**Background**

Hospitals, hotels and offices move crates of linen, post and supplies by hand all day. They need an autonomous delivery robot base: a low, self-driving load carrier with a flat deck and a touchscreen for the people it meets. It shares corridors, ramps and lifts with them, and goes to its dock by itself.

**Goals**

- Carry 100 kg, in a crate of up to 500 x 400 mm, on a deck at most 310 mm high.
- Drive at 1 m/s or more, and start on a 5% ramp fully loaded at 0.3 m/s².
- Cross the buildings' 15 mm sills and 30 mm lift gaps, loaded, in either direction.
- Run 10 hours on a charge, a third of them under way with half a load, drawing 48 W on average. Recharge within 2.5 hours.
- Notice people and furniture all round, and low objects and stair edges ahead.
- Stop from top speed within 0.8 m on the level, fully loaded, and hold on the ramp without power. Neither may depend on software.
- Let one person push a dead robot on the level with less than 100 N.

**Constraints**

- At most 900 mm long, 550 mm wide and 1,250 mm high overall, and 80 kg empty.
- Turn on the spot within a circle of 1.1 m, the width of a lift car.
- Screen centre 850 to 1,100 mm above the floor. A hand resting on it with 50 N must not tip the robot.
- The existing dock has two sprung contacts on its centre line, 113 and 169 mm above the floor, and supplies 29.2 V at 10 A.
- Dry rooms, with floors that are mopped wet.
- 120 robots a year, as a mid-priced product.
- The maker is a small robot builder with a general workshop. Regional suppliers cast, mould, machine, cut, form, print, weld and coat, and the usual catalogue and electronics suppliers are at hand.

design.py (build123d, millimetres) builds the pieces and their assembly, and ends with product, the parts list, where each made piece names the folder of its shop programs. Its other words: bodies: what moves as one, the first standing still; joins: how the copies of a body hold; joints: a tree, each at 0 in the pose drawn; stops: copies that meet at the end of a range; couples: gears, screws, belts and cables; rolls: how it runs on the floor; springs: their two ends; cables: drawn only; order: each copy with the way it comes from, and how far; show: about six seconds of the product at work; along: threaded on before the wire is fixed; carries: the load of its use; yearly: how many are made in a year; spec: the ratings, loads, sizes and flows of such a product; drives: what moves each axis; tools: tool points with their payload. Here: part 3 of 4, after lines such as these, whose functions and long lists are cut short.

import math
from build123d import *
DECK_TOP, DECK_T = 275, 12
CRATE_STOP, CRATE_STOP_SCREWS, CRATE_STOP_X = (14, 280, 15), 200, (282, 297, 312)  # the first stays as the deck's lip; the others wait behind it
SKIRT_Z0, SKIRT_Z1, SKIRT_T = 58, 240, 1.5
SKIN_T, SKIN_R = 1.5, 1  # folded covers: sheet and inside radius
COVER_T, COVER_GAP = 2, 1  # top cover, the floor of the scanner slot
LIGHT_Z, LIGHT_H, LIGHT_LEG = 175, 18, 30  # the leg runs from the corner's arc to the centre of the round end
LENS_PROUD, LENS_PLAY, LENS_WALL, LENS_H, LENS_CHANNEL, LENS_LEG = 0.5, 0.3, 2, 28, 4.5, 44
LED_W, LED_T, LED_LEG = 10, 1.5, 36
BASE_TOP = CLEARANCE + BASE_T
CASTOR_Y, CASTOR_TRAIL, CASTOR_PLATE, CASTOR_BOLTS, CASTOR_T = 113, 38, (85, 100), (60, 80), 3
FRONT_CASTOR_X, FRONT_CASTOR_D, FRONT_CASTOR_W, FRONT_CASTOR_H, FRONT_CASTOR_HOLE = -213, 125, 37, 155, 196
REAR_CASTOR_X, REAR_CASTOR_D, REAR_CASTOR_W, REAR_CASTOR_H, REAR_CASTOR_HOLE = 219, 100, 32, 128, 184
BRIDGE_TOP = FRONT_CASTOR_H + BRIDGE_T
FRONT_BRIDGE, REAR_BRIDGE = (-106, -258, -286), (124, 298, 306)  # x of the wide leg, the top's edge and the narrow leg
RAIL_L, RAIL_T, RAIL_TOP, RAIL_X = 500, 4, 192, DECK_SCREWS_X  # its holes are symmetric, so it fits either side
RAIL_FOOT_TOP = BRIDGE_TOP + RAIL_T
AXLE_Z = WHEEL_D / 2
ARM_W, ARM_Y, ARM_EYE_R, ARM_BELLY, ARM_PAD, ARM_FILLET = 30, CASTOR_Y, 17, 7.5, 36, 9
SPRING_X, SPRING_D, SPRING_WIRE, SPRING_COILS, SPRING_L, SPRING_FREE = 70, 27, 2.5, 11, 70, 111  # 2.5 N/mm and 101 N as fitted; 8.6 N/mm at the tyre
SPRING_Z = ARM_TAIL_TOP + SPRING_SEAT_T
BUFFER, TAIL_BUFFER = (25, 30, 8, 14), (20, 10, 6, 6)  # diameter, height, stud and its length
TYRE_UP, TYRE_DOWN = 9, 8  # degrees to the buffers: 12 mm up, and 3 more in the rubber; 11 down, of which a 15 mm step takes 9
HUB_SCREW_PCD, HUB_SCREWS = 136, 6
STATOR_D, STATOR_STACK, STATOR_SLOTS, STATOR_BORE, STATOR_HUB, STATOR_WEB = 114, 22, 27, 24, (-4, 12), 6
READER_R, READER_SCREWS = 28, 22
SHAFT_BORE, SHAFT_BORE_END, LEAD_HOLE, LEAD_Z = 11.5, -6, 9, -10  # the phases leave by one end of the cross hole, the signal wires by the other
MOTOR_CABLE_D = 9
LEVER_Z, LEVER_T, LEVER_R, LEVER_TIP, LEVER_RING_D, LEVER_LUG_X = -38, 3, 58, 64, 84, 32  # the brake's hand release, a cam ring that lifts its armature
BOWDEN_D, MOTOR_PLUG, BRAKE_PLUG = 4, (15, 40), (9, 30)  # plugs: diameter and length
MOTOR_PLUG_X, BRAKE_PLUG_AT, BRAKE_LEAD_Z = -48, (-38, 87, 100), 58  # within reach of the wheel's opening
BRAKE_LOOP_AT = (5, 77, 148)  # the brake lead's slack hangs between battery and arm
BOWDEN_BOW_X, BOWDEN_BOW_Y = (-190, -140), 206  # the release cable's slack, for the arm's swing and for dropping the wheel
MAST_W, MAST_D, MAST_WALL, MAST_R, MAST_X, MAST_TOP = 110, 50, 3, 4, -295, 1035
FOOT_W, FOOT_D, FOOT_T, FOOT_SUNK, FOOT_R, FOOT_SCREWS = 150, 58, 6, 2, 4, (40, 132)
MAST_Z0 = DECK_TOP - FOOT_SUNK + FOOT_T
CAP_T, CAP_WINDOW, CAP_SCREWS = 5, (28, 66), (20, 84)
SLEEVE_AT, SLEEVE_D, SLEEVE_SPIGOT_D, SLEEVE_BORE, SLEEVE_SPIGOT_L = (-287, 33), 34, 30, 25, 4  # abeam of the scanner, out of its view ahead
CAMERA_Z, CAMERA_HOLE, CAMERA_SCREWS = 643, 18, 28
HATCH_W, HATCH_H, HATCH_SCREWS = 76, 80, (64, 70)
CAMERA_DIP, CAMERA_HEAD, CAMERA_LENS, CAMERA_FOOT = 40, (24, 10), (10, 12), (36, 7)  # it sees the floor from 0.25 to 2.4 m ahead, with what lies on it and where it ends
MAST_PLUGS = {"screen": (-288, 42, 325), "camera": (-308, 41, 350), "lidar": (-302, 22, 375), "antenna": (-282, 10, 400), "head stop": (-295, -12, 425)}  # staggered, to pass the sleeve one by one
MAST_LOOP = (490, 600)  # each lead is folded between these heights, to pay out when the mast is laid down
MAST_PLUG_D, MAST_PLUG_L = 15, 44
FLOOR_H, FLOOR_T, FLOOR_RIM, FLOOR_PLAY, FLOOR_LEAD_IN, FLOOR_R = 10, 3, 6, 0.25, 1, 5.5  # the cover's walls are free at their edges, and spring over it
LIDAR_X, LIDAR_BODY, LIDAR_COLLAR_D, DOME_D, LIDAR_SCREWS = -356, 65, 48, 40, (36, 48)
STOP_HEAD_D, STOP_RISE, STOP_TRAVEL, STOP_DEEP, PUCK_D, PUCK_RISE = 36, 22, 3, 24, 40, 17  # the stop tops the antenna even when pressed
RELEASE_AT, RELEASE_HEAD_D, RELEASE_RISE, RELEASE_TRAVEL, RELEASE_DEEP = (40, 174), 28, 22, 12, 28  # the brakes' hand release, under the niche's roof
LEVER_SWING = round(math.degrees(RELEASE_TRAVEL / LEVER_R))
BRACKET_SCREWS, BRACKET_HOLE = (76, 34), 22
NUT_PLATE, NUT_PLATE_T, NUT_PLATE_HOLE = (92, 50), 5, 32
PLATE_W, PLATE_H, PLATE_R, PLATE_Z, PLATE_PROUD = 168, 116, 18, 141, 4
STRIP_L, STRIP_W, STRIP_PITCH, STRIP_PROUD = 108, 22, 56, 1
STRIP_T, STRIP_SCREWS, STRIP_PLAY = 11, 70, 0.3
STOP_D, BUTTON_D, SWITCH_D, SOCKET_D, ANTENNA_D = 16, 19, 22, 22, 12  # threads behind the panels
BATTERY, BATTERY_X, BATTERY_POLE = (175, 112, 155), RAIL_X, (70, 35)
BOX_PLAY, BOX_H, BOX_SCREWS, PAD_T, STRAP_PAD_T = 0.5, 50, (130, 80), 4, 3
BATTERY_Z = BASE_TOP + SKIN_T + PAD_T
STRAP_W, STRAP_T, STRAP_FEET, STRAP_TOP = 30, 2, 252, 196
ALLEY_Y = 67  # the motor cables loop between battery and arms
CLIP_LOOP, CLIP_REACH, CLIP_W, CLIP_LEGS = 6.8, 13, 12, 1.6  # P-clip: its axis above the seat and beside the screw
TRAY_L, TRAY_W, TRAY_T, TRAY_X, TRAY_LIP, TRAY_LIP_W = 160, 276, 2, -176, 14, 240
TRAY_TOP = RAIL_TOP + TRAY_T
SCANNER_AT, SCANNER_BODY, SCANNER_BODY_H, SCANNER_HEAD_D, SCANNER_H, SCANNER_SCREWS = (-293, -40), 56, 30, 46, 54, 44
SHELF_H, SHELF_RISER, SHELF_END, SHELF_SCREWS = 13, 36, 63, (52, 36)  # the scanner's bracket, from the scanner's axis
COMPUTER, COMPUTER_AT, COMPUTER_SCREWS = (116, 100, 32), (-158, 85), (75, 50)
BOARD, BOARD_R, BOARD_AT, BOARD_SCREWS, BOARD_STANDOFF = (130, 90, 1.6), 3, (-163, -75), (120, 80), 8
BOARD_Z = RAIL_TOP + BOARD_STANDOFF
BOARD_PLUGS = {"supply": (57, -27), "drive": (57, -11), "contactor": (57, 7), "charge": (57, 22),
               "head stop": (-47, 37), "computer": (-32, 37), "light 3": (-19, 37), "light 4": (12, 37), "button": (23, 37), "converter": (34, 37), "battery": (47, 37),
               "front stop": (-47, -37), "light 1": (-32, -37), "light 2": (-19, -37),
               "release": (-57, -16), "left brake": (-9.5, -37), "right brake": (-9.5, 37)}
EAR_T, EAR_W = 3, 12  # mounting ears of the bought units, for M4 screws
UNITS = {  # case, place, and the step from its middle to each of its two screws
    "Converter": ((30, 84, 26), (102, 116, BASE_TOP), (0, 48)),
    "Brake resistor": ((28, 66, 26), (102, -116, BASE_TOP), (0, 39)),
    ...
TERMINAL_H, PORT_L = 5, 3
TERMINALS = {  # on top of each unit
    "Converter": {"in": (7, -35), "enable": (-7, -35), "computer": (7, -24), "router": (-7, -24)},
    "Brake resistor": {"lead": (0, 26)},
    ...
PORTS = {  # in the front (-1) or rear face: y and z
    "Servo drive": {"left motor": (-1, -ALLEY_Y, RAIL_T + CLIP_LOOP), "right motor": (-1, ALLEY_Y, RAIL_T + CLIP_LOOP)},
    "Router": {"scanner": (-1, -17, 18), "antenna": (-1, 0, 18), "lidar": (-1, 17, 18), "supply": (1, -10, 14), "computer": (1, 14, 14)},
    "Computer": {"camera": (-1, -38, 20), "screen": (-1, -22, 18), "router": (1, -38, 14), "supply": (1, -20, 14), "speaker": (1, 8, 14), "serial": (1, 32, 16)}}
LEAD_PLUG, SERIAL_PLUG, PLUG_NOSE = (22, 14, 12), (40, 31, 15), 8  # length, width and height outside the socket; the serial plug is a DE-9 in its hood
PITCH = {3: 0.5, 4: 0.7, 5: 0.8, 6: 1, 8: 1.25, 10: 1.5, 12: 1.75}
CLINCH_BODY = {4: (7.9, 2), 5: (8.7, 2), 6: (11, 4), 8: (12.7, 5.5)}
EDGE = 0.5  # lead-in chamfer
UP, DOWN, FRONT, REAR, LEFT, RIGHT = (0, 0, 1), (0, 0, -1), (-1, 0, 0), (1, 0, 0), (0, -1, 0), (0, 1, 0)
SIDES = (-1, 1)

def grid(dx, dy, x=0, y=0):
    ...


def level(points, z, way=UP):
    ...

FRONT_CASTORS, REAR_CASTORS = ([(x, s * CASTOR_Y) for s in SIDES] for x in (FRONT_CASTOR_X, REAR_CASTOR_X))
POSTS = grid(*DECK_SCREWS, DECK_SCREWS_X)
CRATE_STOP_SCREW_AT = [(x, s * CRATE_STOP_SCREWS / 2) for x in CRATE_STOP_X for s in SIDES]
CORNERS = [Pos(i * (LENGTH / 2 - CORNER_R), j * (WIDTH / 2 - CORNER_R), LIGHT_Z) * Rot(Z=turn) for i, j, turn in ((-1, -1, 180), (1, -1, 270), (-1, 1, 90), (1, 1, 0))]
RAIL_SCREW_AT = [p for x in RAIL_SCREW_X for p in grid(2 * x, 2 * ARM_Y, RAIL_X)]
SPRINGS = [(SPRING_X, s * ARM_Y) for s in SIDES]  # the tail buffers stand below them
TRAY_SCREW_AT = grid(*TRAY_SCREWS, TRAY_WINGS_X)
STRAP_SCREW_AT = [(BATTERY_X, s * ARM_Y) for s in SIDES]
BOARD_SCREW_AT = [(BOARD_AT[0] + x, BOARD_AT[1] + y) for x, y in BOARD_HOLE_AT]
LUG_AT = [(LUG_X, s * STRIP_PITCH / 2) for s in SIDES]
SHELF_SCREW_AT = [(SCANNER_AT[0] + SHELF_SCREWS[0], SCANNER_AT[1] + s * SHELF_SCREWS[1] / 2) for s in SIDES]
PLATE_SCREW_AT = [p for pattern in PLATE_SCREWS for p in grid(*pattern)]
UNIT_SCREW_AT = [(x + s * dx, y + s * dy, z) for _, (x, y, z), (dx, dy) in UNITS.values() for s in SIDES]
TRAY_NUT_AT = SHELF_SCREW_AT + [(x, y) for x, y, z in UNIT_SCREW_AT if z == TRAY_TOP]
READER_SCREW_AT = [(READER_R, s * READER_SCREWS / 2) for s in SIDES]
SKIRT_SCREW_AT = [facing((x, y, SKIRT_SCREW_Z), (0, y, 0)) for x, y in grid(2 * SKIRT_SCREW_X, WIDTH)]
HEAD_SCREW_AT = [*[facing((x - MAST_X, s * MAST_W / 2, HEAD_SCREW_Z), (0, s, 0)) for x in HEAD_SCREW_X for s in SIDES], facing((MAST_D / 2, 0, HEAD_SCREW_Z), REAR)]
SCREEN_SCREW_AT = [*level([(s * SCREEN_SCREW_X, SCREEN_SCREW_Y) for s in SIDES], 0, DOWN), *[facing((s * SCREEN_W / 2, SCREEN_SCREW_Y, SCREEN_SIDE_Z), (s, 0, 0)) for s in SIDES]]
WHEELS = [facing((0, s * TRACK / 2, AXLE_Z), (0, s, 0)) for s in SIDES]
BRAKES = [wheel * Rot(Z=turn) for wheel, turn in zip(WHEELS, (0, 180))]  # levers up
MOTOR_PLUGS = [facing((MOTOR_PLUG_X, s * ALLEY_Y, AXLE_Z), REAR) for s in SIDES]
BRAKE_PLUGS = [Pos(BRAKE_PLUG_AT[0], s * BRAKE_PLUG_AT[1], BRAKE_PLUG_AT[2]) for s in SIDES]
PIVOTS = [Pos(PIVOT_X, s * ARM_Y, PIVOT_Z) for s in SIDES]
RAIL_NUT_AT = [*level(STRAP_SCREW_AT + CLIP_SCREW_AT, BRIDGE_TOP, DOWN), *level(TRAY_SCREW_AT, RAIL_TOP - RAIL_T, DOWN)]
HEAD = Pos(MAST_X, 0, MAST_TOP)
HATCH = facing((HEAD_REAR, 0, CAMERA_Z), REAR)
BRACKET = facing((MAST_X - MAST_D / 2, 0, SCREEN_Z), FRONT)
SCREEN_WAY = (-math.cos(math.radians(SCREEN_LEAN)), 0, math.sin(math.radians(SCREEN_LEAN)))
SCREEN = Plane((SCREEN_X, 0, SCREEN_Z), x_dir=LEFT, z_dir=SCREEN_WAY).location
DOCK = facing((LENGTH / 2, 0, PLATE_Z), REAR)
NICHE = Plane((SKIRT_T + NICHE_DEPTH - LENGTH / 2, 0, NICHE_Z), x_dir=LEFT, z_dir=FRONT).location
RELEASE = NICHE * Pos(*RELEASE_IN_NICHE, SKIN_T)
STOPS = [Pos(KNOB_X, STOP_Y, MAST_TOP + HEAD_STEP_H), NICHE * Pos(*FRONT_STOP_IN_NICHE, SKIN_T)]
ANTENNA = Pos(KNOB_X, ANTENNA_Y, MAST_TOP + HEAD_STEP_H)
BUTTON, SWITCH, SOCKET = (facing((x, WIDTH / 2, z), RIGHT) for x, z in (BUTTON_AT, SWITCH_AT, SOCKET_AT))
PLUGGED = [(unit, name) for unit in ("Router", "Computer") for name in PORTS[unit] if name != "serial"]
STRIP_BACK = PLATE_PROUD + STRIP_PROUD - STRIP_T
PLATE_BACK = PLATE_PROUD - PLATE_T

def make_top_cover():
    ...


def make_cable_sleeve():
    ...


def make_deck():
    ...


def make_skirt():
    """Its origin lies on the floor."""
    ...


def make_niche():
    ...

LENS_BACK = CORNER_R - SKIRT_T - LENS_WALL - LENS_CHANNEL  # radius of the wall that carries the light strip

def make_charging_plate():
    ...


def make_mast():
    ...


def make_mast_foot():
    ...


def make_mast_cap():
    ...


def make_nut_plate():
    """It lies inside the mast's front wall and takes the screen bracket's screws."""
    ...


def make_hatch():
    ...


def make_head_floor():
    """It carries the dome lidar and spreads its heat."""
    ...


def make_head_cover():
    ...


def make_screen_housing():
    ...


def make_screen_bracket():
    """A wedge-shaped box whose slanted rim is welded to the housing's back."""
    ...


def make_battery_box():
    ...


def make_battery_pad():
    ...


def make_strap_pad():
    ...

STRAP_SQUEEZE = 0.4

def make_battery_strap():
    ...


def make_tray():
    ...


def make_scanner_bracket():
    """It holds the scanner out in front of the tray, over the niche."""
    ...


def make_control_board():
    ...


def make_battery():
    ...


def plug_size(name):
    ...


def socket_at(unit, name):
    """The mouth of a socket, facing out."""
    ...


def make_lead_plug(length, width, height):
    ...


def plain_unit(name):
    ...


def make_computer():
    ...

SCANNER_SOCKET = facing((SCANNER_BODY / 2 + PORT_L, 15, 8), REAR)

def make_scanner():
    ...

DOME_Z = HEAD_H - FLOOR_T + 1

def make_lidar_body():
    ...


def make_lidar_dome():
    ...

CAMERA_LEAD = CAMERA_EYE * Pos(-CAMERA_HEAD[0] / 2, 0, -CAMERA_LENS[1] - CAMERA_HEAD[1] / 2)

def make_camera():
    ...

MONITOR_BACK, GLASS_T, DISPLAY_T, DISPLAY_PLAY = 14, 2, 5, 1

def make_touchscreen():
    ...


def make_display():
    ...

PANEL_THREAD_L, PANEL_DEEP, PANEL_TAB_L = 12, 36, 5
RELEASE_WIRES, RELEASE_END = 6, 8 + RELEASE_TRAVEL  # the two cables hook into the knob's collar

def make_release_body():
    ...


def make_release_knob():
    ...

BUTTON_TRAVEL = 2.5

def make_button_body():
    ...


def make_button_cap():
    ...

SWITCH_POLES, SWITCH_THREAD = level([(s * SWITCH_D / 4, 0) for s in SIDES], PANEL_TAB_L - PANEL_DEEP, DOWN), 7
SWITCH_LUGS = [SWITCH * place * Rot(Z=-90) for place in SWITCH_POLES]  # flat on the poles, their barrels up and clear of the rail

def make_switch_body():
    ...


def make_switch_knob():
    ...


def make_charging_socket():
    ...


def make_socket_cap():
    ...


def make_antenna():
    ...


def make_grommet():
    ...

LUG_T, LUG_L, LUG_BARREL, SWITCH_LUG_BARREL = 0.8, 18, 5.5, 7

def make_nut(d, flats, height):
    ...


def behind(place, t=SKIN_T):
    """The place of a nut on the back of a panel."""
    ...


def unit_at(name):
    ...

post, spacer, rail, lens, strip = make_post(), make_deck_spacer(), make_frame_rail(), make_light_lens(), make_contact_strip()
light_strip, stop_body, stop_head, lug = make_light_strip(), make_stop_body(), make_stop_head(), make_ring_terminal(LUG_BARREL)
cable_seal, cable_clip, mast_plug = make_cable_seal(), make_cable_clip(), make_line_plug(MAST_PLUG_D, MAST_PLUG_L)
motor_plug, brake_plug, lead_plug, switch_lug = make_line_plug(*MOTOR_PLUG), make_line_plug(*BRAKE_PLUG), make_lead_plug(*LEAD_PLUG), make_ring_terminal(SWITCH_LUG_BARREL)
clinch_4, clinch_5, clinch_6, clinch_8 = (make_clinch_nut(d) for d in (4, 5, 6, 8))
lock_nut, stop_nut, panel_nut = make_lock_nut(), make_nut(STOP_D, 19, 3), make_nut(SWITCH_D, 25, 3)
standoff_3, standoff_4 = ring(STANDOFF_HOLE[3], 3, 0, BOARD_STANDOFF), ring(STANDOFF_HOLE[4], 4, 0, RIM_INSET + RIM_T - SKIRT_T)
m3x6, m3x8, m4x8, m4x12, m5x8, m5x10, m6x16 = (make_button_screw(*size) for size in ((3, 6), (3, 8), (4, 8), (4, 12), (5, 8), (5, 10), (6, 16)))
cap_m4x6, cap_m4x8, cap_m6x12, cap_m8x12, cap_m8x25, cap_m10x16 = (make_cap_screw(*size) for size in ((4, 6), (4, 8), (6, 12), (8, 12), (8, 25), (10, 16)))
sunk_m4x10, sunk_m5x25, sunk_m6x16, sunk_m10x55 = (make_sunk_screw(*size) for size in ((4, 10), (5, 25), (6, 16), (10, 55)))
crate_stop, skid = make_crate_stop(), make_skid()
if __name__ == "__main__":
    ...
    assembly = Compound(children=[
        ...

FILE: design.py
        unit_at("Charge diode") * plain_unit("Charge diode"),  # Charge diode-1
        *[Pos(x, y, z + EAR_T) * cap_m4x8 for x, y, z in UNIT_SCREW_AT],  # Unit screw
        Pos(BATTERY_X, 0, BASE_TOP) * make_battery_box(),  # Battery box-1
        *[p * m5x8 for p in level(grid(*BOX_SCREWS, BATTERY_X), BASE_TOP + SKIN_T)],  # Box screw
        Pos(BATTERY_X, 0, BASE_TOP + SKIN_T) * make_battery_pad(),  # Battery pad-1
        Pos(BATTERY_X, 0, BATTERY_Z) * make_battery(),  # Battery-1
        Pos(BATTERY_X, 0, BATTERY_Z + BATTERY[2] - STRAP_SQUEEZE) * make_strap_pad(),  # Strap pad-1
        Pos(BATTERY_X, 0, RAIL_FOOT_TOP) * make_battery_strap(),  # Battery strap-1
        *[p * m5x8 for p in level(STRAP_SCREW_AT, RAIL_FOOT_TOP + STRAP_T)],  # Strap screw
        Pos(TRAY_X, 0, RAIL_TOP) * make_tray(),  # Tray-1
        *[p * m5x8 for p in level(TRAY_SCREW_AT, TRAY_TOP)],  # Tray screw
        *[p * clinch_4 for p in level(TRAY_NUT_AT, RAIL_TOP, DOWN)],  # Tray nut
        *[p * standoff_3 for p in level(BOARD_SCREW_AT, RAIL_TOP)],  # Board standoff
        Pos(*BOARD_AT, BOARD_Z) * make_control_board(),  # Control board-1
        *[p * m3x6 for p in level(BOARD_SCREW_AT, BOARD_Z + BOARD[2])],  # Board screw
        Pos(*COMPUTER_AT, TRAY_TOP) * make_computer(),  # Computer-1
        *[p * m4x8 for p in level(grid(*COMPUTER_SCREWS, *COMPUTER_AT), RAIL_TOP, DOWN)],  # Computer screw
        *[socket_at(*socket) * lead_plug for socket in PLUGGED],  # Lead plug
        socket_at("Computer", "serial") * make_lead_plug(*SERIAL_PLUG),  # Serial plug-1
        Pos(*SCANNER_AT, TRAY_TOP) * make_scanner_bracket(),  # Scanner bracket-1
        *[p * m4x8 for p in level(SHELF_SCREW_AT, TRAY_TOP + TRAY_T)],  # Scanner bracket screw
        Pos(*SCANNER_AT, TRAY_TOP + SHELF_H) * make_scanner(),  # Scanner-1
        *[p * m3x8 for p in level(grid(SCANNER_SCREWS, SCANNER_SCREWS, *SCANNER_AT), TRAY_TOP + SHELF_H - TRAY_T, DOWN)],  # Scanner screw
        Pos() * make_skirt(),  # Skirt-1
        NICHE * make_niche(),  # Niche-1
        *[p * m4x8 for p in SKIRT_SCREW_AT],  # Skirt screw
        *[p * lens for p in CORNERS],  # Light lens
        *[p * light_strip for p in CORNERS],  # Light strip
        DOCK * make_charging_plate(),  # Charging plate-1
        *[DOCK * Pos(0, s * STRIP_PITCH / 2, STRIP_BACK) * strip for s in SIDES],  # Contact strip
        *[DOCK * p * lug for p in level(LUG_AT, STRIP_BACK, DOWN)],  # Ring terminal
        *[DOCK * p * cap_m4x6 for p in level(LUG_AT, STRIP_BACK - LUG_T, DOWN)],  # Terminal screw
        *[DOCK * p * cap_m4x8 for p in level(grid(STRIP_SCREWS, STRIP_PITCH), PLATE_BACK, DOWN)],  # Strip screw
        *[behind(DOCK * Pos(p), SKIRT_T) * clinch_4 for p in PLATE_SCREW_AT],  # Plate nut
        *[DOCK * p * sunk_m4x10 for p in level(PLATE_SCREW_AT, PLATE_PROUD)],  # Plate screw
        BUTTON * make_button_body(),  # Power button body-1
        BUTTON * make_button_cap(),  # Power button cap-1
        behind(BUTTON, SKIRT_T) * make_nut(BUTTON_D, 22, 3),  # Power button nut-1
        SWITCH * make_switch_body(),  # Main switch body-1
        SWITCH * make_switch_knob(),  # Main switch knob-1
        *[p * switch_lug for p in SWITCH_LUGS],  # Switch terminal
        *[p * Pos(Z=LUG_T) * cap_m4x6 for p in SWITCH_LUGS],  # Switch screw
        SOCKET * make_charging_socket(),  # Charging socket-1
        SOCKET * make_socket_cap(),  # Socket cap-1
        *[behind(p, SKIRT_T) * panel_nut for p in (SWITCH, SOCKET)],  # Panel nut
        *[p * stop_body for p in STOPS],  # Stop button body
        *[p * stop_head for p in STOPS],  # Stop button head
        *[behind(p) * stop_nut for p in STOPS],  # Stop button nut
        RELEASE * make_release_body(),  # Release body-1
        RELEASE * make_release_knob(),  # Release knob-1
        behind(RELEASE) * stop_nut,  # Release nut-1
        Pos(Z=SKIRT_Z1 - COVER_T) * make_top_cover(),  # Top cover-1
        Pos(*SLEEVE_AT, SKIRT_Z1) * make_cable_sleeve(),  # Cable sleeve-1
        *[p * spacer for p in level(POSTS, SKIRT_Z1)],  # Deck spacer
        Pos(Z=DECK_TOP - DECK_T) * make_deck(),  # Deck-1
        *[p * sunk_m10x55 for p in level(POSTS, DECK_TOP)],  # Deck screw
        *[p * crate_stop for p in level([(x, 0) for x in CRATE_STOP_X], DECK_TOP)],  # Crate stop
        *[p * sunk_m5x25 for p in level(CRATE_STOP_SCREW_AT, DECK_TOP + CRATE_STOP[2])],  # Crate stop screw
        Pos(MAST_X, 0, MAST_Z0 - FOOT_T) * make_mast_foot(),  # Mast foot-1
        Pos(MAST_X, 0, MAST_Z0) * make_mast(),  # Mast-1
        BRACKET * Pos(Z=-MAST_WALL - NUT_PLATE_T) * make_nut_plate(),  # Nut plate-1
        HEAD * make_mast_cap(),  # Mast cap-1
        *[p * m6x16 for p in level(grid(*FOOT_SCREWS, MAST_X), MAST_Z0)],  # Foot screw
        *[Pos(p) * mast_plug for p in MAST_PLUGS.values()],  # Mast plug
        HATCH * make_hatch(),  # Hatch-1
        HATCH * make_camera(),  # Camera-1
        *[HATCH * p * m3x6 for p in level(grid(CAMERA_SCREWS, CAMERA_SCREWS), SKIN_T)],  # Camera screw
        *[HATCH * p * m3x6 for p in level(grid(*HATCH_SCREWS), SKIN_T)],  # Hatch screw
        HEAD * make_head_floor(),  # Head floor-1
        *[HEAD * p * m4x8 for p in level(grid(*CAP_SCREWS), FLOOR_T)],  # Floor screw
        Pos(LIDAR_X, 0, MAST_TOP + FLOOR_T) * make_lidar_body(),  # Lidar body-1
        Pos(LIDAR_X, 0, MAST_TOP + FLOOR_T + DOME_Z) * make_lidar_dome(),  # Lidar dome-1
        *[p * m3x8 for p in level(grid(*LIDAR_SCREWS, LIDAR_X), MAST_TOP, DOWN)],  # Lidar screw
        HEAD * make_head_cover(),  # Head cover-1
        *[HEAD * p * m3x8 for p in HEAD_SCREW_AT],  # Head screw

        ANTENNA * make_antenna(),  # Antenna-1
        behind(ANTENNA) * make_nut(ANTENNA_D, 15, 3),  # Antenna nut-1
        BRACKET * make_screen_bracket(),  # Screen bracket-1
        *[BRACKET * p * m5x10 for p in level(grid(*BRACKET_SCREWS), SKIN_T)],  # Bracket screw
        BRACKET * make_grommet(),  # Grommet-1
        SCREEN * make_screen_housing(),  # Screen housing-1
        SCREEN * make_touchscreen(),  # Touchscreen-1
        SCREEN * make_display(),  # Display-1
        *[SCREEN * p * m4x8 for p in SCREEN_SCREW_AT],  # Screen screw
    ])


# The product

def made(name, material, finish, **more):
    return {name: {"folder": name.lower().replace(" ", "_"), "material": material, "finish": finish, **more}}


def bought(name, sold_as, material, finish, grams, **more):
    return {name: {"bought": sold_as, "material": material, "finish": finish, "grams": grams, **more}}


def standard(sold_as, *names, finish="zinc steel"):
    return {name: {"bought": sold_as, "finish": finish} for name in names}


def thread(d, z0, z1, male=False, pitch=None):
    return [{"male": male, "d": d, "pitch": pitch or PITCH[d], "from": [0, 0, z0], "to": [0, 0, z1]}]


def tapped(places, d, depth):
    return [{"male": False, "d": d, "pitch": PITCH[d], "from": list(p.position), "to": list((p * Pos(Z=-depth)).position)} for p in places]


def barrel(d):
    return thread(d, 0, -PANEL_THREAD_L, True, 1)


GREY, BLACK, ZINC = "#4b4d4f paint", "#151517 paint", "zinc steel"
S235, DC01, AL, AL_SHEET, FREE_STEEL = "mild steel S235", "steel DC01", "aluminium 6061-T6", "aluminium 5052-H32", "free-cutting steel 11SMnPb30"
CASTOR = "transport castor with riveted axle, swivelling, wheel 125 x 37 polyurethane, holes 80 x 60, 200 kg"
REAR_CASTOR = "transport castor with riveted axle, swivelling, wheel 100 x 32 polyurethane, holes 80 x 60, 150 kg"
BRAKE = "flat spring-applied brake 12 N m with hand release lever, 24 V, 1.5 W held open with economiser, which takes 1.04 A for 0.15 s to open, 100 x 24, for a 19 shaft with flats and a 50 hexagon"
MOTOR = "frameless outer-rotor torque motor 128 x 22, 24 V 250 W, 0.5 N m/A, 7.5 N m rated and 22 peak, Hall sensors"
ENCODER = "magnetic encoder ring and reader 70, 4096 pulses"
LIDAR = "multi-line dome lidar 65 x 65 x 60, 12 V 6.5 W"
MONITOR = "open-frame touchscreen 10 inch, 12 V 8 W, 2 W dimmed"
STOP = "emergency stop button 16 mm, 36 mm head, 22 mm high, twist release, 2 NC, 5 A"
POWER_BUTTON = "stainless power button 19 mm with tall cap, momentary, 3 A"
MAIN_SWITCH = "rotary battery isolator switch 22 mm, keyed, M4 poles, 48 V 50 A"
PULL_KNOB = "latching pull knob 16 mm for two Bowden cables, 12 travel, with NC switch 5 A"
INLET = "charging socket 22 mm with rubber cap, 2 pins, 48 V 20 A"

PIECES = {
    **made("Base plate", S235, BLACK), **made("Front bridge", S235, BLACK), **made("Rear bridge", S235, BLACK), **made("Rim", S235, BLACK),
    **made("Frame rail", S235, BLACK), **made("Post", FREE_STEEL, ZINC), **made("Deck spacer", AL, "black anodised aluminium"),
    **made("Top cover", DC01, BLACK), **made("Cable sleeve", "acetal (POM)", "black plastic"), **made("Deck", AL, BLACK),
    **made("Crate stop", AL, "black anodised aluminium"), **made("Skid", "acetal (POM)", "black plastic"),
    **made("Skirt", DC01, GREY), **made("Niche", DC01, GREY), **made("Light lens", "resin", "#b9c4ff plastic"),
    **made("Charging plate", "phenolic laminate", "#a8452c plastic"), **made("Contact strip", "copper", "copper"),
    **made("Pivot block", AL, "aluminium"), **made("Swing arm", AL, "aluminium"), **made("Shaft clamp", "structural steel S355", ZINC),
    **made("Pivot pin", "steel C45", "steel"), **made("Castor seat", S235, BLACK), **made("Wheel spring", "spring steel", "steel"), **made("Spring seat", FREE_STEEL, ZINC),
    **made("Motor shaft", "steel C45", "blackened steel"), **made("Hub", AL, "aluminium"), **made("Hub cover", AL, "aluminium"),
    **made("Mast", S235, GREY), **made("Mast foot", S235, GREY), **made("Mast cap", S235, GREY), **made("Nut plate", S235, GREY), **made("Hatch", DC01, GREY),
    **made("Head floor", AL, "dark grey anodised aluminium"), **made("Head cover", DC01, GREY), **made("Screen housing", DC01, GREY), **made("Screen bracket", DC01, GREY),
    **made("Battery box", DC01, BLACK), **made("Battery strap", DC01, ZINC), **made("Battery pad", "rubber EPDM", "black rubber"), **made("Strap pad", "rubber EPDM", "black rubber"),
    **made("Tray", AL_SHEET, "aluminium"), **made("Scanner bracket", AL_SHEET, "aluminium"), **made("Control board", "FR4", "green"),
    **bought("Castor plate", CASTOR, ZINC, ZINC, 304), **bought("Castor fork", CASTOR, ZINC, ZINC, 430), **bought("Castor wheel", CASTOR, "polyurethane rubber", "dark grey plastic", 358),
    **bought("Rear castor plate", REAR_CASTOR, ZINC, ZINC, 295), **bought("Rear castor fork", REAR_CASTOR, ZINC, ZINC, 304),
    **bought("Rear castor wheel", REAR_CASTOR, "polyurethane rubber", "dark grey plastic", 198),
    **bought("Brake body", BRAKE, "steel and copper", ZINC, 900), **bought("Brake disc", BRAKE, "friction lining on steel", "dark grey plastic", 60),
    **bought("Brake lever", BRAKE, "steel", ZINC, 60),
    **bought("Release body", PULL_KNOB, "zinc", "black paint", 25, threads=barrel(STOP_D)), **bought("Release knob", PULL_KNOB, "steel and PA6", "black plastic", 15),
    **bought("Release nut", "panel nut M16 x 1", "brass", "nickel", 3, threads=thread(STOP_D, 0, 3, pitch=1)),
    **bought("Stator", MOTOR, "electrical steel and copper", "copper", 1250, threads=tapped(level(READER_SCREW_AT, -STATOR_WEB / 2, DOWN), 3, STATOR_WEB)),
    **bought("Rotor", MOTOR, "steel and magnets", "steel", 470),
    **bought("Encoder ring", ENCODER, "steel", "blackened steel", 30), **bought("Encoder reader", ENCODER, "PBT", "black plastic", 6),
    **bought("Tyre", "solid polyurethane tyre 170 x 42, bore 144", "polyurethane rubber", "black rubber", 310),
    **bought("Key", "parallel key DIN 6885 A 6 x 6 x 12", "steel C45", "steel", 3),
    **bought("Shaft seal", "rotary shaft seal 20 x 35 x 7, type A, nbr", "rubber NBR", "black rubber", 7),
    **bought("Cable seal", "cable sealing bush, 9 cable, 11.5 bore, 13 long", "rubber NBR", "black rubber", 1),
    **bought("Bush", "flanged sintered bush 16 x 22 x 16, flange 28 x 3", "sintered bronze", "bronze", 24),
    **bought("Buffer", "rubber buffer 25 x 30, stud M8 x 14", "rubber NR", "black rubber", 31, threads=thread(BUFFER[2], 0, BUFFER[3], True)),
    **bought("Tail buffer", "rubber buffer 20 x 10, stud M6 x 6", "rubber NR", "black rubber", 9, threads=thread(TAIL_BUFFER[2], 0, TAIL_BUFFER[3], True)),
    **bought("Cable clip", "rubber-lined cable clip for 9 mm, M5", ZINC, ZINC, 6),
    **bought("Castor nut", "self-clinching nut M8", ZINC, ZINC, 4, threads=thread(8, -0.9, CLINCH_BODY[8][1])),
    **bought("Battery", "lithium iron phosphate battery 25.6 V 20 Ah, 40 A and 80 A peak, with protection board and thermistor", "ABS", "#27508c plastic", 4900),
    **bought("Servo drive", "two-channel servo drive 24 V, 20 A rated and 50 A peak a channel, CAN, safe torque off, separate logic supply, Hall signals passed on", "aluminium", "black anodised aluminium", 560),
    **bought("Brake resistor", "aluminium-clad braking resistor 2 ohm 100 W", "aluminium", "gold", 120),
    **bought("Speaker", "boxed loudspeaker 36 mm, 4 ohm 3 W", "ABS", "black plastic", 45),
    **bought("Router", "5G and WLAN router with powered Ethernet ports, 12 V 4 W", "aluminium", "dark grey paint", 180),
    **bought("Converter", "DC converter 24 V to 12 V, 6 A, with enable input", "aluminium", "aluminium", 140),
    **bought("Main fuse", "bolt-down fuse 50 A in its holder", "PA6", "black plastic", 55),
    **bought("Fuse block", "blade fuse block, 4 ways with feed studs and return bus, 100 A", "PBT", "black plastic", 120),
    **bought("Contactor", "DC contactor 80 A with mirror contact, coil 24 V 1 W with economiser, which takes 1.5 A for 0.1 s to close", "PA6", "grey plastic", 190),
    **bought("Charge diode", "two-input ideal diode module 36 V 20 A, fused, with a sense output for each input", "aluminium", "black anodised aluminium", 60),
    **bought("Computer", "fanless ARM computer with RS-232, 12 V 10 W", "aluminium", "aluminium", 520, threads=tapped(level(grid(*COMPUTER_SCREWS), 0, DOWN), 4, 8)),
    **bought("Scanner", "single-line lidar 360 degrees, 25 m, 12 V 2 W", "aluminium", "black plastic", 150, threads=tapped(level(grid(SCANNER_SCREWS, SCANNER_SCREWS), 0, DOWN), 3, 8)),
    **bought("Lidar body", LIDAR, "aluminium", "#77797b paint", 245, threads=tapped(level(grid(*LIDAR_SCREWS), 0, DOWN), 3, 7)),
    **bought("Lidar dome", LIDAR, "PC", "#0c4652 plastic", 20),  # one sealed unit with its body
    **bought("Camera", "time-of-flight depth camera on a tilting foot, 70 x 60 degrees, 0.2 to 2.5 m, fixed USB lead, 5 V 1 W", "aluminium", "black plastic", 40,
             threads=tapped(level(grid(CAMERA_SCREWS, CAMERA_SCREWS), 0), 3, CAMERA_FOOT[1])),
    **bought("Touchscreen", MONITOR, "steel and glass", "#08080a plastic", 780, threads=tapped([p * Pos(Z=-SKIN_T - 0.1) for p in SCREEN_SCREW_AT], 4, 9)),
    **bought("Display", MONITOR, "glass", "#b5e4fa plastic", 65),  # the panel lies behind the touchscreen's one cover glass
    **bought("Light strip", "self-adhesive LED strip 10 mm, blue, 24 V 1.5 W", "polyimide", "#2a2aff plastic", 4),
    **bought("Stop button body", STOP, "PA6", "black plastic", 10, threads=barrel(STOP_D)), **bought("Stop button head", STOP, "PA6", "red plastic", 15),
    **bought("Stop button nut", "panel nut M16 x 1", "brass", "nickel", 3, threads=thread(STOP_D, 0, 3, pitch=1)),
    **bought("Power button body", POWER_BUTTON, "stainless steel", "stainless steel", 20, threads=barrel(BUTTON_D)), **bought("Power button cap", POWER_BUTTON, "stainless steel", "stainless steel", 4),
    **bought("Power button nut", "panel nut M19 x 1", "brass", "nickel", 3, threads=thread(BUTTON_D, 0, 3, pitch=1)),
    **bought("Main switch body", MAIN_SWITCH, "PA6-GF30", "black plastic", 40, threads=barrel(SWITCH_D) + tapped(SWITCH_POLES, 4, SWITCH_THREAD)),
    **bought("Main switch knob", MAIN_SWITCH, "PA6", "black plastic", 10),
    **bought("Charging socket", INLET, "zinc", "nickel", 35, threads=barrel(SOCKET_D)), **bought("Socket cap", INLET, "rubber", "grey rubber", 4),
    **bought("Panel nut", "panel nut M22 x 1", "brass", "nickel", 4, threads=thread(SWITCH_D, 0, 3, pitch=1)),
    **bought("Antenna", "puck antenna 40 mm, 5G and WLAN", "ABS", "black plastic", 35, threads=barrel(ANTENNA_D)),
    **bought("Antenna nut", "panel nut M12 x 1", "brass", "nickel", 2, threads=thread(ANTENNA_D, 0, 3, pitch=1)),
    **bought("Mast plug", "keyed in-line plug and socket, mated, 15 x 44, 30 V 4 A", "PA6", "black plastic", 12),  # one size for Ethernet, coax, USB, stop and screen
    **bought("Motor plug", "keyed in-line hub motor plug and socket, mated, 15 x 40, three phases 25 A and 50 A peak, with signal pins", "PA6", "black plastic", 20),
    **bought("Brake plug", "keyed in-line plug and socket, mated, 9 x 30, 2 pins, 30 V 2 A", "PA6", "black plastic", 3),
    **bought("Lead plug", "moulded plug of a ready-made lead", "PVC", "black plastic", 5),  # one size for Ethernet, USB, coax, supply and sound
    **bought("Serial plug", "DE-9 plug in its hood", "ABS", "grey plastic", 18),
    **bought("Switch terminal", "insulated crimp ring terminal M4, 4-6 mm2", "copper", "tin", 2),
    **bought("Grommet", "open grommet 16 bore, for a 22 hole in a 4.5 wall", "rubber EPDM", "black rubber", 3),
    **bought("Ring terminal", "crimp ring terminal M4, 1.5-2.5 mm2", "copper", "tin", 1),
    **standard("BEARING 6004", "Bearing inner ring", "Bearing outer ring", finish="steel"), **standard("ORING 125x1.5", "O-ring", finish="black rubber"),
    **standard("ISO7380 M3x6", "Board screw", "Camera screw"), **standard("ISO7380 M3x6", "Hatch screw", finish="blackened steel"),
    **standard("ISO7380 M3x8", "Reader screw", "Scanner screw", "Lidar screw", "Head screw"),
    **standard("ISO7380 M4x8", "Computer screw", "Scanner bracket screw", "Skirt screw", "Floor screw", "Screen screw"), **standard("ISO7380 M4x12", "Hub screw"),
    **standard("ISO7380 M5x8", "Box screw", "Strap screw", "Tray screw", "Clip screw"), **standard("ISO7380 M5x10", "Bracket screw"), **standard("ISO7380 M6x16", "Foot screw"),
    **standard("ISO4762 M4x8", "Unit screw", "Strip screw"), **standard("ISO4762 M4x6", "Terminal screw", "Switch screw"), **standard("ISO4762 M6x12", "Rail screw"),
    **standard("ISO4762 M8x12", "Castor bolt"), **standard("ISO4762 M8x25", "Clamp screw"), **standard("ISO4762 M10x16", "Post screw"),
    **standard("ISO10642 M4x10", "Plate screw"), **standard("ISO10642 M5x25", "Crate stop screw"), **standard("ISO10642 M6x16", "Base screw", "Skid screw"), **standard("ISO10642 M10x55", "Deck screw"),
    **standard("ISO4026 M8x20", "Spring stud"), **standard("ISO4026 M8x35", "Spring adjuster"), **standard("ISO4032 M8", "Adjuster nut"),
    **standard("ISO7040 M8", "Buffer nut"), **standard("DIN6799 12", "Circlip", finish="blackened steel"),
    **standard("CLINCH M4", "Tray nut", "Plate nut"), **standard("CLINCH M5", "Rail nut"), **standard("CLINCH M6", "Bridge nut"),
    **standard("STANDOFF M3x8", "Board standoff"), **standard("STANDOFF M4x6", "Skirt standoff"),
}


def copies(name, count, first=1):
    return [f"{name}-{n}" for n in range(first, first + count)]


def share(k, **counts):
    """The copies that belong to unit k (from 0), where each unit has that many of a piece."""
    return [copy for name, count in counts.items() for copy in copies(name.replace("_", " "), count, k * count + 1)]


def put(names, way=None, travel=40):
    step = {"put": [names] if isinstance(names, str) else names}
    return {**step, "from": list(way), "travel": travel} if way else step


def group(name, *steps):
    return {"group": name, "steps": list(steps)}


def hinge(name, on, at, axis, **more):
    return {"name": name, "type": "hinge", "on": on, "moves": name, "at": list(at), "axis": list(axis), **more}


def push(name, place, travel):
    return {"name": name, "type": "slide", "on": "chassis", "moves": name, "at": list(place.position), "axis": list(-Plane(place).z_dir), "range": [0, travel]}


HANDS = ("left", "right")
CASTOR_NAMES = [f"{end} {hand}" for end in ("front", "rear") for hand in HANDS]
CASTOR_WHEELS = copies("Castor wheel", 2) + copies("Rear castor wheel", 2)
BODIES = {"chassis": ["Base plate-1"], "head stop": ["Stop button head-1"], "front stop": ["Stop button head-2"], "power button": ["Power button cap-1"], "main switch": ["Main switch knob-1"],
          "brake release": ["Release knob-1"]}
JOINTS = [push("head stop", STOPS[0], STOP_TRAVEL), push("front stop", STOPS[1], STOP_TRAVEL), push("power button", BUTTON, BUTTON_TRAVEL),
          hinge("main switch", "chassis", SWITCH.position, RIGHT, range=[0, 90], holds_by=["Main switch body-1", "Main switch knob-1"]),
          {**push("brake release", RELEASE, RELEASE_TRAVEL), "axis": list(FRONT), "holds_by": ["Release body-1", "Release knob-1"]}]
JOINS = [
    *[["Base plate-1", copy, "weld"] for copy in ("Front bridge-1", "Rear bridge-1", "Rim-1")],  # MIG fillets
    *[["Rear bridge-1", copy, "weld"] for copy in copies("Castor seat", 2)],  # their tabs are plug welded from above, and ground flush
    ["Mast-1", "Mast foot-1", "weld"], ["Mast-1", "Mast cap-1", "weld"],
    ["Mast-1", "Nut plate-1", "weld"],  # tacked from the open top, before the cap
    ["Skirt-1", "Niche-1", "weld"], ["Screen housing-1", "Screen bracket-1", "weld"],  # TIG stitches
    # Nuts and standoffs clinch themselves: the sheet flows into an undercut in their shank
    *[["Front bridge-1" if x < 0 else "Rear bridge-1", f"Bridge nut-{n}", "press"] for n, (x, _) in enumerate(RAIL_SCREW_AT, 1)],
    *[["Front bridge-1", copy, "press"] for copy in copies("Castor nut", 8)],
    *[[f"Castor seat-{k + 1}", copy, "press"] for k in range(2) for copy in share(k + 2, Castor_nut=4)],
    *[[f"Frame rail-{1 if place.position.Y < 0 else 2}", f"Rail nut-{n}", "press"] for n, place in enumerate(RAIL_NUT_AT, 1)],
    *[["Rim-1", copy, "press"] for copy in copies("Skirt standoff", 4)],
    *[["Skirt-1", copy, "press"] for copy in copies("Plate nut", 8)],
    *[["Tray-1", copy, "press"] for copy in copies("Tray nut", 4) + copies("Board standoff", 6)],
    *[[f"Light lens-{n}", other, "glue"] for n in range(1, 5) for other in ("Skirt-1", f"Light strip-{n}")],  # acrylic adhesive; the strip's own backing
    ["Battery strap-1", "Strap pad-1", "glue"], ["Charging socket-1", "Socket cap-1", "press"]]
STOPS_AT, DRIVES, COUPLES, WHEEL_SPRINGS, ARM_STEPS, RAIL_STEPS, MOTOR_STEPS = [], [], [], [], [], [], []


def pressed_into(piece, kind):
    return [copy for host, copy, _ in JOINS if host == piece and copy.startswith(kind)]


for k, (hand, s) in enumerate(zip(HANDS, SIDES)):
    n, out, inward = k + 1, (0, s, 0), (0, -s, 0)
    arm_body, wheel_body, lever_body = f"{hand} arm", f"{hand} wheel", f"{hand} brake lever"
    inner, outer = share(k, Bearing_inner_ring=2), share(k, Bearing_outer_ring=2)
    BODIES[arm_body] = inner + share(k, Swing_arm=1, Bush=2, Shaft_clamp=1, Clamp_screw=2, Spring_seat=1, Spring_stud=1, Motor_shaft=1, Cable_seal=1,
                                     Key=1, Stator=1, Encoder_reader=1, Reader_screw=2, Brake_body=1, Motor_plug=1, Brake_plug=1)
    BODIES[lever_body] = [f"Brake lever-{n}"]
    BODIES[wheel_body] = outer + [f"O-ring-{n}"] + share(k, Hub=1, Rotor=1, Tyre=1, Hub_cover=1, Encoder_ring=1, Shaft_seal=1, Hub_screw=HUB_SCREWS, Brake_disc=1)
    JOINTS += [hinge(arm_body, "chassis", PIVOTS[k].position, LEFT, range=[-TYRE_DOWN, TYRE_UP], holds_by="load"),  # its spring keeps the tyre on the floor
               hinge(wheel_body, arm_body, WHEELS[k].position, LEFT), hinge(lever_body, arm_body, (BRAKES[k] * Pos(Z=LEVER_Z)).position, LEFT, range=[0, LEVER_SWING])]
    COUPLES.append({"follows": lever_body, "drive": "brake release", "ratio": LEVER_SWING / RELEASE_TRAVEL, "cable": True})
    WHEEL_SPRINGS.append({"copy": f"Wheel spring-{n}", "from": [arm_body, [*SPRINGS[k], SPRING_Z]], "to": ["chassis", [*SPRINGS[k], SPRING_Z + SPRING_L]]})
    for end, kind, (x, y), d in (("front", "Castor", FRONT_CASTORS[k], FRONT_CASTOR_D), ("rear", "Rear castor", REAR_CASTORS[k], REAR_CASTOR_D)):
        swivel, wheel = f"{end} {hand} swivel", f"{end} {hand} castor"
        BODIES[swivel], BODIES[wheel] = [f"{kind} fork-{n}"], [f"{kind} wheel-{n}"]
        JOINTS += [hinge(swivel, "chassis", (x, y, d), UP), hinge(wheel, swivel, (x + CASTOR_TRAIL, y, d / 2), LEFT)]
    JOINS += [*[[f"Swing arm-{n}", copy, "press"] for copy in share(k, Bush=2)],
              *[[f"Motor shaft-{n}", copy, "press"] for copy in (f"Stator-{n}", f"Cable seal-{n}")],
              [f"Hub cover-{n}", outer[0], "press"], [f"Hub-{n}", outer[1], "press"], [f"Hub cover-{n}", f"Shaft seal-{n}", "press"],
              [f"Hub-{n}", f"Rotor-{n}", "glue"], [f"Hub-{n}", f"Tyre-{n}", "glue"], [f"Hub cover-{n}", f"Encoder ring-{n}", "glue"]]
    STOPS_AT += [{"joint": arm_body, "at": TYRE_UP, "between": [f"Swing arm-{n}", f"Buffer-{n}"]}, {"joint": arm_body, "at": -TYRE_DOWN, "between": [f"Swing arm-{n}", f"Tail buffer-{n}"]}]
    DRIVES.append({"joint": wheel_body, "by": [f"Stator-{n}", f"Rotor-{n}"], "rated": 7.5, "peak": 22, "speed": 810, "brake": True})
    MOTOR_STEPS += [
        group(f"{hand} hub", put(f"Hub-{n}"), put([inner[1], outer[1]], inward, 60), put(f"Rotor-{n}", inward, 50), put(f"Tyre-{n}", inward, 50)),
        group(f"{hand} cover", put(f"Hub cover-{n}"), put(f"Shaft seal-{n}", out), put([inner[0], outer[0]], out), put(f"Encoder ring-{n}", out), put(f"O-ring-{n}", out)),
        # The cover goes on first; two guide pins through its screw holes then lead the magnets over the stator
        group(f"{hand} motor", put(f"Motor shaft-{n}"), put(f"Key-{n}", Plane(WHEELS[k]).y_dir), put(f"Stator-{n}", out, 60), put(f"Encoder reader-{n}", inward, 90),
              put(share(k, Reader_screw=2), inward, 90), put(f"@{hand} cover", inward, 80), put(f"@{hand} hub", out, 70), put(share(k, Hub_screw=HUB_SCREWS), inward, 80),
              put(share(k, Brake_body=1, Brake_lever=1, Brake_disc=1), inward, 60), put(f"Cable seal-{n}", inward)),
        put(f"@{hand} motor", DOWN, 180), put(f"Shaft clamp-{n}", DOWN, 80), put(share(k, Clamp_screw=2), DOWN, 90), put(share(k, Motor_plug=1, Brake_plug=1), UP, 30)]
    ARM_STEPS += [
        group(arm_body, put(f"Swing arm-{n}"), put(f"Bush-{2 * k + 1}", LEFT), put(f"Bush-{2 * k + 2}", RIGHT), put(f"Spring stud-{n}", UP), put(f"Spring seat-{n}", UP)),
        put(f"@{arm_body}", UP, 180), put(f"Pivot pin-{n}", inward, 75), put(f"Circlip-{n}", UP), put(f"Wheel spring-{n}", UP, 90),
        put(share(k, Rear_castor_plate=1, Rear_castor_fork=1, Rear_castor_wheel=1), DOWN, 140), put(share(k + 2, Castor_bolt=4), DOWN, 140),
        {"put": share(k, Castor_plate=1, Castor_fork=1, Castor_wheel=1), "path": [[-6, 0, 0], [0, 0, -170]]}, put(share(k, Castor_bolt=4), DOWN, 170)]
    RAIL_STEPS += [
        group(f"{hand} rail", put(f"Frame rail-{n}"), put(pressed_into(f"Frame rail-{n}", "Rail nut"), DOWN), put(f"Buffer-{n}", DOWN), put(f"Buffer nut-{n}", UP),
              put(f"Spring adjuster-{n}", UP), put(f"Spring seat-{n + 2}", DOWN), put(f"Adjuster nut-{n}", UP),
              put([f"Post-{n}", f"Post-{n + 2}"], UP), put([f"Post screw-{n}", f"Post screw-{n + 2}"], DOWN, 60)),
        put(f"@{hand} rail", UP, 90)]


def unit_steps(z):
    """The bought units that stand at that height, then their screws."""
    return [put([f"{name}-1" for name, (_, place, _) in UNITS.items() if place[2] == z], UP, 210),
            put([f"Unit screw-{n}" for n, place in enumerate(UNIT_SCREW_AT, 1) if place[2] == z], UP, 210)]


SCREEN_BACK = [-v for v in SCREEN_WAY]
# Screws of the castors, arms, motors, posts and mast, the spring seats and the tail buffers go in with medium threadlocker.
# For service the mast is unscrewed and laid on the deck: its leads pay out, and their plugs come to hand at its open foot.
# Deck and top cover then lift off over the plugs, and fuses, battery and tray lie open. A castor is changed from below, on its four bolts.
# So is a drive wheel: two clamp screws out, and it drops through the base plate with its brake, until its two plugs and its release cable come to hand.
ORDER = [
    group("front bridge", put("Front bridge-1"), put(pressed_into("Front bridge-1", "Bridge nut"), DOWN, 140), put(copies("Castor nut", 8), UP)),
    *[group(f"seat {n}", put(f"Castor seat-{n}"), put(pressed_into(f"Castor seat-{n}", "Castor nut"), UP)) for n in (1, 2)],
    group("rear bridge", put("Rear bridge-1"), put(pressed_into("Rear bridge-1", "Bridge nut"), DOWN, 140), put("@seat 1", DOWN, 140), put("@seat 2", DOWN, 140)),
    put("Base plate-1"), put("@front bridge", UP, 90), put("@rear bridge", UP, 90), put("Rim-1", UP, 150),
    put(["Skirt standoff-1", "Skirt standoff-3"], RIGHT, 15), put(["Skirt standoff-2", "Skirt standoff-4"], LEFT, 15),
    put(copies("Tail buffer", 2), UP, 140), put(copies("Pivot block", 2), UP, 140), put(copies("Base screw", 8), DOWN),
    put(copies("Skid", 2), DOWN), put(copies("Skid screw", 2), DOWN),
    *ARM_STEPS,
    *unit_steps(BASE_TOP),
    *RAIL_STEPS, put(copies("Rail screw", 8), UP, 100),
    *unit_steps(BRIDGE_TOP),
    put("Battery box-1", UP, 210), put(copies("Box screw", 4), UP, 210), put("Battery pad-1", UP, 210), put("Battery-1", UP, 210),
    put(copies("Cable clip", 2), UP, 90), put(copies("Clip screw", 2), UP, 90),
    group("strap", put("Battery strap-1"), put("Strap pad-1", DOWN)), put("@strap", UP, 90), put(copies("Strap screw", 2), UP, 90),
    *[group(f"light {n}", put(f"Light lens-{n}"), put(f"Light strip-{n}", UP)) for n in range(1, 5)],
    group("contacts", put("Charging plate-1"), put(copies("Contact strip", 2), REAR), put(copies("Ring terminal", 2), FRONT), put(copies("Terminal screw", 2) + copies("Strip screw", 4), FRONT)),
    group("skirt", put("Skirt-1"), put("Niche-1", REAR), put(copies("Plate nut", 8), FRONT, 15),
          *[put(f"@light {n}", (place * Pos(-1, -1)).position - place.position, 30) for n, place in enumerate(CORNERS, 1)],
          put("@contacts", REAR), put(copies("Plate screw", 8), REAR),
          put(["Power button body-1", "Power button cap-1"], RIGHT, 50), put(["Main switch body-1", "Main switch knob-1"], RIGHT, 50), put("Charging socket-1", RIGHT, 50), put("Socket cap-1", RIGHT),
          put(["Power button nut-1", *copies("Panel nut", 2)], LEFT, 50), put(["Stop button body-2", "Stop button head-2"], FRONT, 70), put("Stop button nut-2", REAR),
          put(copies("Switch terminal", 2), LEFT), put(copies("Switch screw", 2), LEFT), put(["Release body-1", "Release knob-1"], FRONT, 70), put("Release nut-1", REAR)),
    put("@skirt", UP, 220), put(["Skirt screw-1", "Skirt screw-3"], LEFT), put(["Skirt screw-2", "Skirt screw-4"], RIGHT),
    *MOTOR_STEPS,
    group("scanner", put("Scanner bracket-1"), put("Scanner-1", UP), put(copies("Scanner screw", 4), DOWN)),
    group("tray", put("Tray-1"), put(copies("Tray nut", 4) + copies("Board standoff", 6), DOWN), put(["Control board-1", "Computer-1"], UP), put(copies("Board screw", 6), UP, 60),
          put(copies("Computer screw", 4), DOWN), *unit_steps(TRAY_TOP), put("@scanner", UP, 60), put(copies("Scanner bracket screw", 2), UP, 90)),
    put("@tray", UP, 90), put(copies("Tray screw", 4), UP, 90),
    *[put([f"Lead plug-{n}" for n, (unit, name) in enumerate(PLUGGED, 1) if PORTS[unit][name][0] == way[0]], way, 15) for way in (FRONT, REAR)], put("Serial plug-1", REAR, 15),
    put("Top cover-1", UP), put(["Cable sleeve-1", *copies("Deck spacer", 4)], UP), put("Deck-1", UP), put(copies("Deck screw", 4), UP, 70),
    put(copies("Crate stop", 3), UP), put(copies("Crate stop screw", 6), UP),
    group("mast", put("Mast-1"), put("Mast foot-1", DOWN), put("Nut plate-1", UP, 130), put("Mast cap-1", UP)),
    put(copies("Mast plug", len(MAST_PLUGS)), UP), put("@mast", UP, 190), put(copies("Foot screw", 4), UP),
    group("camera", put("Hatch-1"), put("Camera-1", FRONT), put(copies("Camera screw", 4), REAR)),
    {"put": ["@camera"], "path": [[9, 0, 0], [0, 0, -8], [50, 0, 0]]}, put(copies("Hatch screw", 4), REAR),
    group("lidar", put("Head floor-1"), put(["Lidar body-1", "Lidar dome-1"], UP), put(copies("Lidar screw", 4), DOWN)), put("@lidar", UP), put(copies("Floor screw", 4), UP, 70),
    group("head", put("Head cover-1"), put(["Stop button body-1", "Stop button head-1"], UP), put("Antenna-1", UP), put(["Stop button nut-1", "Antenna nut-1"], DOWN)),
    put("@head", UP, 70), put(["Head screw-1", "Head screw-3"], LEFT), put(["Head screw-2", "Head screw-4"], RIGHT), put("Head screw-5", REAR),
    group("housing", put("Screen housing-1"), put("Screen bracket-1", SCREEN_BACK)), put("@housing", FRONT, 80), put(copies("Bracket screw", 4), FRONT, 180), put("Grommet-1", FRONT, 180),
    put(["Touchscreen-1", "Display-1"], SCREEN_WAY, 50),
    put(copies("Screen screw", 2), SCREEN_BACK), put("Screen screw-3", RIGHT), put("Screen screw-4", LEFT)]


# Wiring

def cable(d, colour, *corners, body="chassis", bend=3.5):
    """A cable from corner to corner, bent to that many diameters at each."""
    points = [Vector(*p) for p in corners]
    ways = [(b - a).normalized() for a, b in zip(points, points[1:])]
    through = [(points[0], ways[0])]
    for p, a, b in zip(points[1:], ways, ways[1:]):
        lead = bend * d * math.tan(math.radians(a.get_angle(b)) / 2)
        through += [(p - a * lead, a), (p + b * lead, b)]
    through.append((points[-1], ways[-1]))
    through = [(p, w) for k, (p, w) in enumerate(through) if k == 0 or (p - through[k - 1][0]).length > 0.01]
    return {"d": d, "finish": f"{colour} rubber", "through": [[body, [round(v, 2) for v in p], [round(v, 3) for v in w]] for p, w in through]}


def carried(by, count, lead):
    """The first points of that lead move with a body."""
    return {**lead, "through": [[by if k < count else body, *rest] for k, (body, *rest) in enumerate(lead["through"])]}


def over(point, z):
    return (point[0], point[1], z)


def rise(point, z):
    """Straight up from a terminal to that height."""
    return [point, over(point, z)]


def drop(point, z):
    return rise(point, z)[::-1]


def hop(d, colour, a, b, z, *via):
    """Up from one terminal, across at height z, and down to the other."""
    return cable(d, colour, *rise(a, z), *[(x, y, z) for x, y in via], *drop(b, z))


def terminal(unit, name):
    (_, _, height), (x, y, z), _ = UNITS[unit]
    return (x + TERMINALS[unit][name][0], y + TERMINALS[unit][name][1], z + height + TERMINAL_H)


def port(unit, name, lead):
    """The straight way into a socket, or into the plug that sits in it."""
    length = 0 if unit == "Servo drive" else plug_size(name)[0]
    return [tuple((socket_at(unit, name) * Pos(Z=length + run)).position) for run in (lead, 0)]


def plug(name):
    return (BOARD_AT[0] + BOARD_PLUGS[name][0], BOARD_AT[1] + BOARD_PLUGS[name][1], BOARD_Z + BOARD[2] + 1)


def pole(i, j):
    return (BATTERY_X + i * BATTERY_POLE[0], j * BATTERY_POLE[1], BATTERY_Z + BATTERY[2] + TERMINAL_H)


def tab(place, deep, x=0, lead=0):
    """The terminals behind a panel device, or a point further in."""
    return tuple((place * Pos(x, 0, -deep - lead)).position)


def from_switch(k, z):
    """From the terminal on one pole of the main switch, straight up to that height."""
    return rise(tuple((SWITCH_LUGS[k] * Pos(-LUG_L, 0, (SWITCH_LUG_BARREL + EDGE) / 2)).position), z)


def down_the_mast(name, d, colour, side, *corners):
    """From a device, by way of its service loop, to its plug. It comes down on that side of the plug."""
    x, y, z = MAST_PLUGS[name]
    low, high, step = *MAST_LOOP, side * 7 * d
    return cable(d, colour, *corners, (x, y + 2 * step, CAMERA_Z + 60), (x, y + 2 * step, low), (x, y + step, low), (x, y + step, high), (x, y, high), (x, y, z + MAST_PLUG_L / 2))


def through_the_sleeve(name, d, colour, lane, *corners):
    """From its plug, down its own lane of the sleeve, and on from the height of the first corner."""
    x, y, z = MAST_PLUGS[name]
    at, end = (SLEEVE_AT[0], SLEEVE_AT[1] + lane), z - MAST_PLUG_L / 2
    return cable(d, colour, (x, y, end), (x, y, end - 1.5 * d), over(at, MAST_Z0 + 6), over(at, corners[0][2]), *corners)


def motor_cables(k):
    hand, s, wheel, arm = HANDS[k], SIDES[k], WHEELS[k], f"{HANDS[k]} arm"
    split, y, top = LEAD_Z - 18, s * ALLEY_Y, RAIL_FOOT_TOP + CLIP_LOOP

    def on_wheel(*points):
        return [tuple((wheel * Pos(p)).position) for p in points]

    def to_coil(d, colour, x, side, coil):
        end = Vector(STATOR_D / 2 - 16.5, 0, -STATOR_STACK / 2 - 2).rotate(Axis.Z, (coil + 0.5) * 360 / STATOR_SLOTS)
        return cable(d, colour, *on_wheel((x, 1.5 * side, split), (x, 1.5 * side, LEAD_Z), (x, 18 * side, LEAD_Z), end), body=arm)

    def ends(place, length):
        return [tuple((place * Pos(Z=end * length / 2)).position) for end in SIDES]

    (motor_out, motor_in), (brake_in, brake_out) = ends(MOTOR_PLUGS[k], MOTOR_PLUG[1]), ends(BRAKE_PLUGS[k], BRAKE_PLUG[1])
    loop_x = motor_out[0] - 3 * MOTOR_CABLE_D - 1
    slack = (BRAKE_LOOP_AT[0], s * BRAKE_LOOP_AT[1], BRAKE_LOOP_AT[2])
    return [cable(MOTOR_CABLE_D, "black", *on_wheel((0, 0, split)), (0, y, AXLE_Z), motor_in, body=arm, bend=3),
            carried(arm, 2, cable(MOTOR_CABLE_D, "black", motor_out, (loop_x, y, AXLE_Z), (loop_x, y, top), port("Servo drive", f"{hand} motor", 0)[1], bend=3)),
            *[to_coil(2.6, colour, x, 1, coil) for colour, x, coil in (("yellow", 2.65, 5), ("green", 0, 6), ("blue", -2.65, 7))],  # 1.5 mm2 each
            to_coil(2.5, "white", -1.4, -1, 19),  # Hall sensors
            cable(2.5, "grey", *on_wheel((1.4, -1.5, split), (1.4, -1.5, LEAD_Z), (1.4, -24, LEAD_Z), (READER_R - 6, -22, LEAD_Z), (READER_R, -6, LEAD_Z)), body=arm),
            cable(4, "orange", (brake_in[0], s * (ARM_Y + ARM_W / 2), BRAKE_LEAD_Z), *drop(brake_in, BRAKE_LEAD_Z), body=arm),
            carried(arm, 1, cable(4, "orange", *rise(brake_out, slack[2]), *rise(slack, 230), *drop(plug(f"{hand} brake"), 230)))]

def release_cable(k):
    """A Bowden cable from the pull knob, in a free bow round the rail's end and along its web to the brake's lug; its wire goes on to the lever."""
    s, bend = SIDES[k], 6
    start, lever = tab(RELEASE, RELEASE_END, -s * RELEASE_WIRES / 2), (BRAKES[k] * Pos(0, LEVER_R, LEVER_Z)).position
    x, y, z = tab(RELEASE, RELEASE_DEEP)[0] + bend * BOWDEN_D + 1, lever.Y, start[2]
    bow = [(x, s * BOWDEN_BOW_Y, z), (BOWDEN_BOW_X[0], s * BOWDEN_BOW_Y, z), (BOWDEN_BOW_X[1], y, z)]
    conduit = cable(BOWDEN_D, "black", start, (x, start[1], z), *bow, (FRONT_BRIDGE[0], y, z), (-2 * LEVER_LUG_X, y, lever.Z), (-2 * LEVER_LUG_X + 20, y, lever.Z), bend=bend)
    conduit["through"][-1:] = [[body, [end, round(y, 2), round(lever.Z, 2)], list(REAR)] for body, end in ((f"{HANDS[k]} arm", -LEVER_LUG_X), (f"{HANDS[k]} brake lever", -5))]
    return carried("brake release", 1, conduit)


def light_cable(n, z, *via):
    x, y, _ = CORNERS[n - 1].position
    end = (x - math.copysign(LED_LEG - 3, x), y + math.copysign(LENS_BACK + LENS_CHANNEL / 2, y), LIGHT_Z + LED_W / 2)
    return hop(3, "white", plug(f"light {n}"), end, z, *via)


def up_to_port(d, colour, start, unit, name, *via):
    """Up from a terminal, and forward over the battery into a socket."""
    corner, end = port(unit, name, 20)
    return cable(d, colour, *rise(start, end[2]), *[(x, y, end[2]) for x, y in via], corner, end)


LIDAR_PORT = (LIDAR_X + LIDAR_BODY / 2 + 5, 4, MAST_TOP + FLOOR_T + 14)
SCANNER_PORT = tuple((Pos(*SCANNER_AT, TRAY_TOP + SHELF_H) * SCANNER_SOCKET).position)
SCREEN_PORT = tuple((SCREEN * Pos(0, -8, MONITOR_BACK - 4)).position)
CAMERA_PORT = tuple((HATCH * CAMERA_LEAD).position)
LUGS = [[tuple((DOCK * Pos(x - run, y, STRIP_BACK - out)).position) for run, out in ((LUG_L, 3), (reach, 4.5))] for (x, y), reach in zip(LUG_AT, (44, 35))]
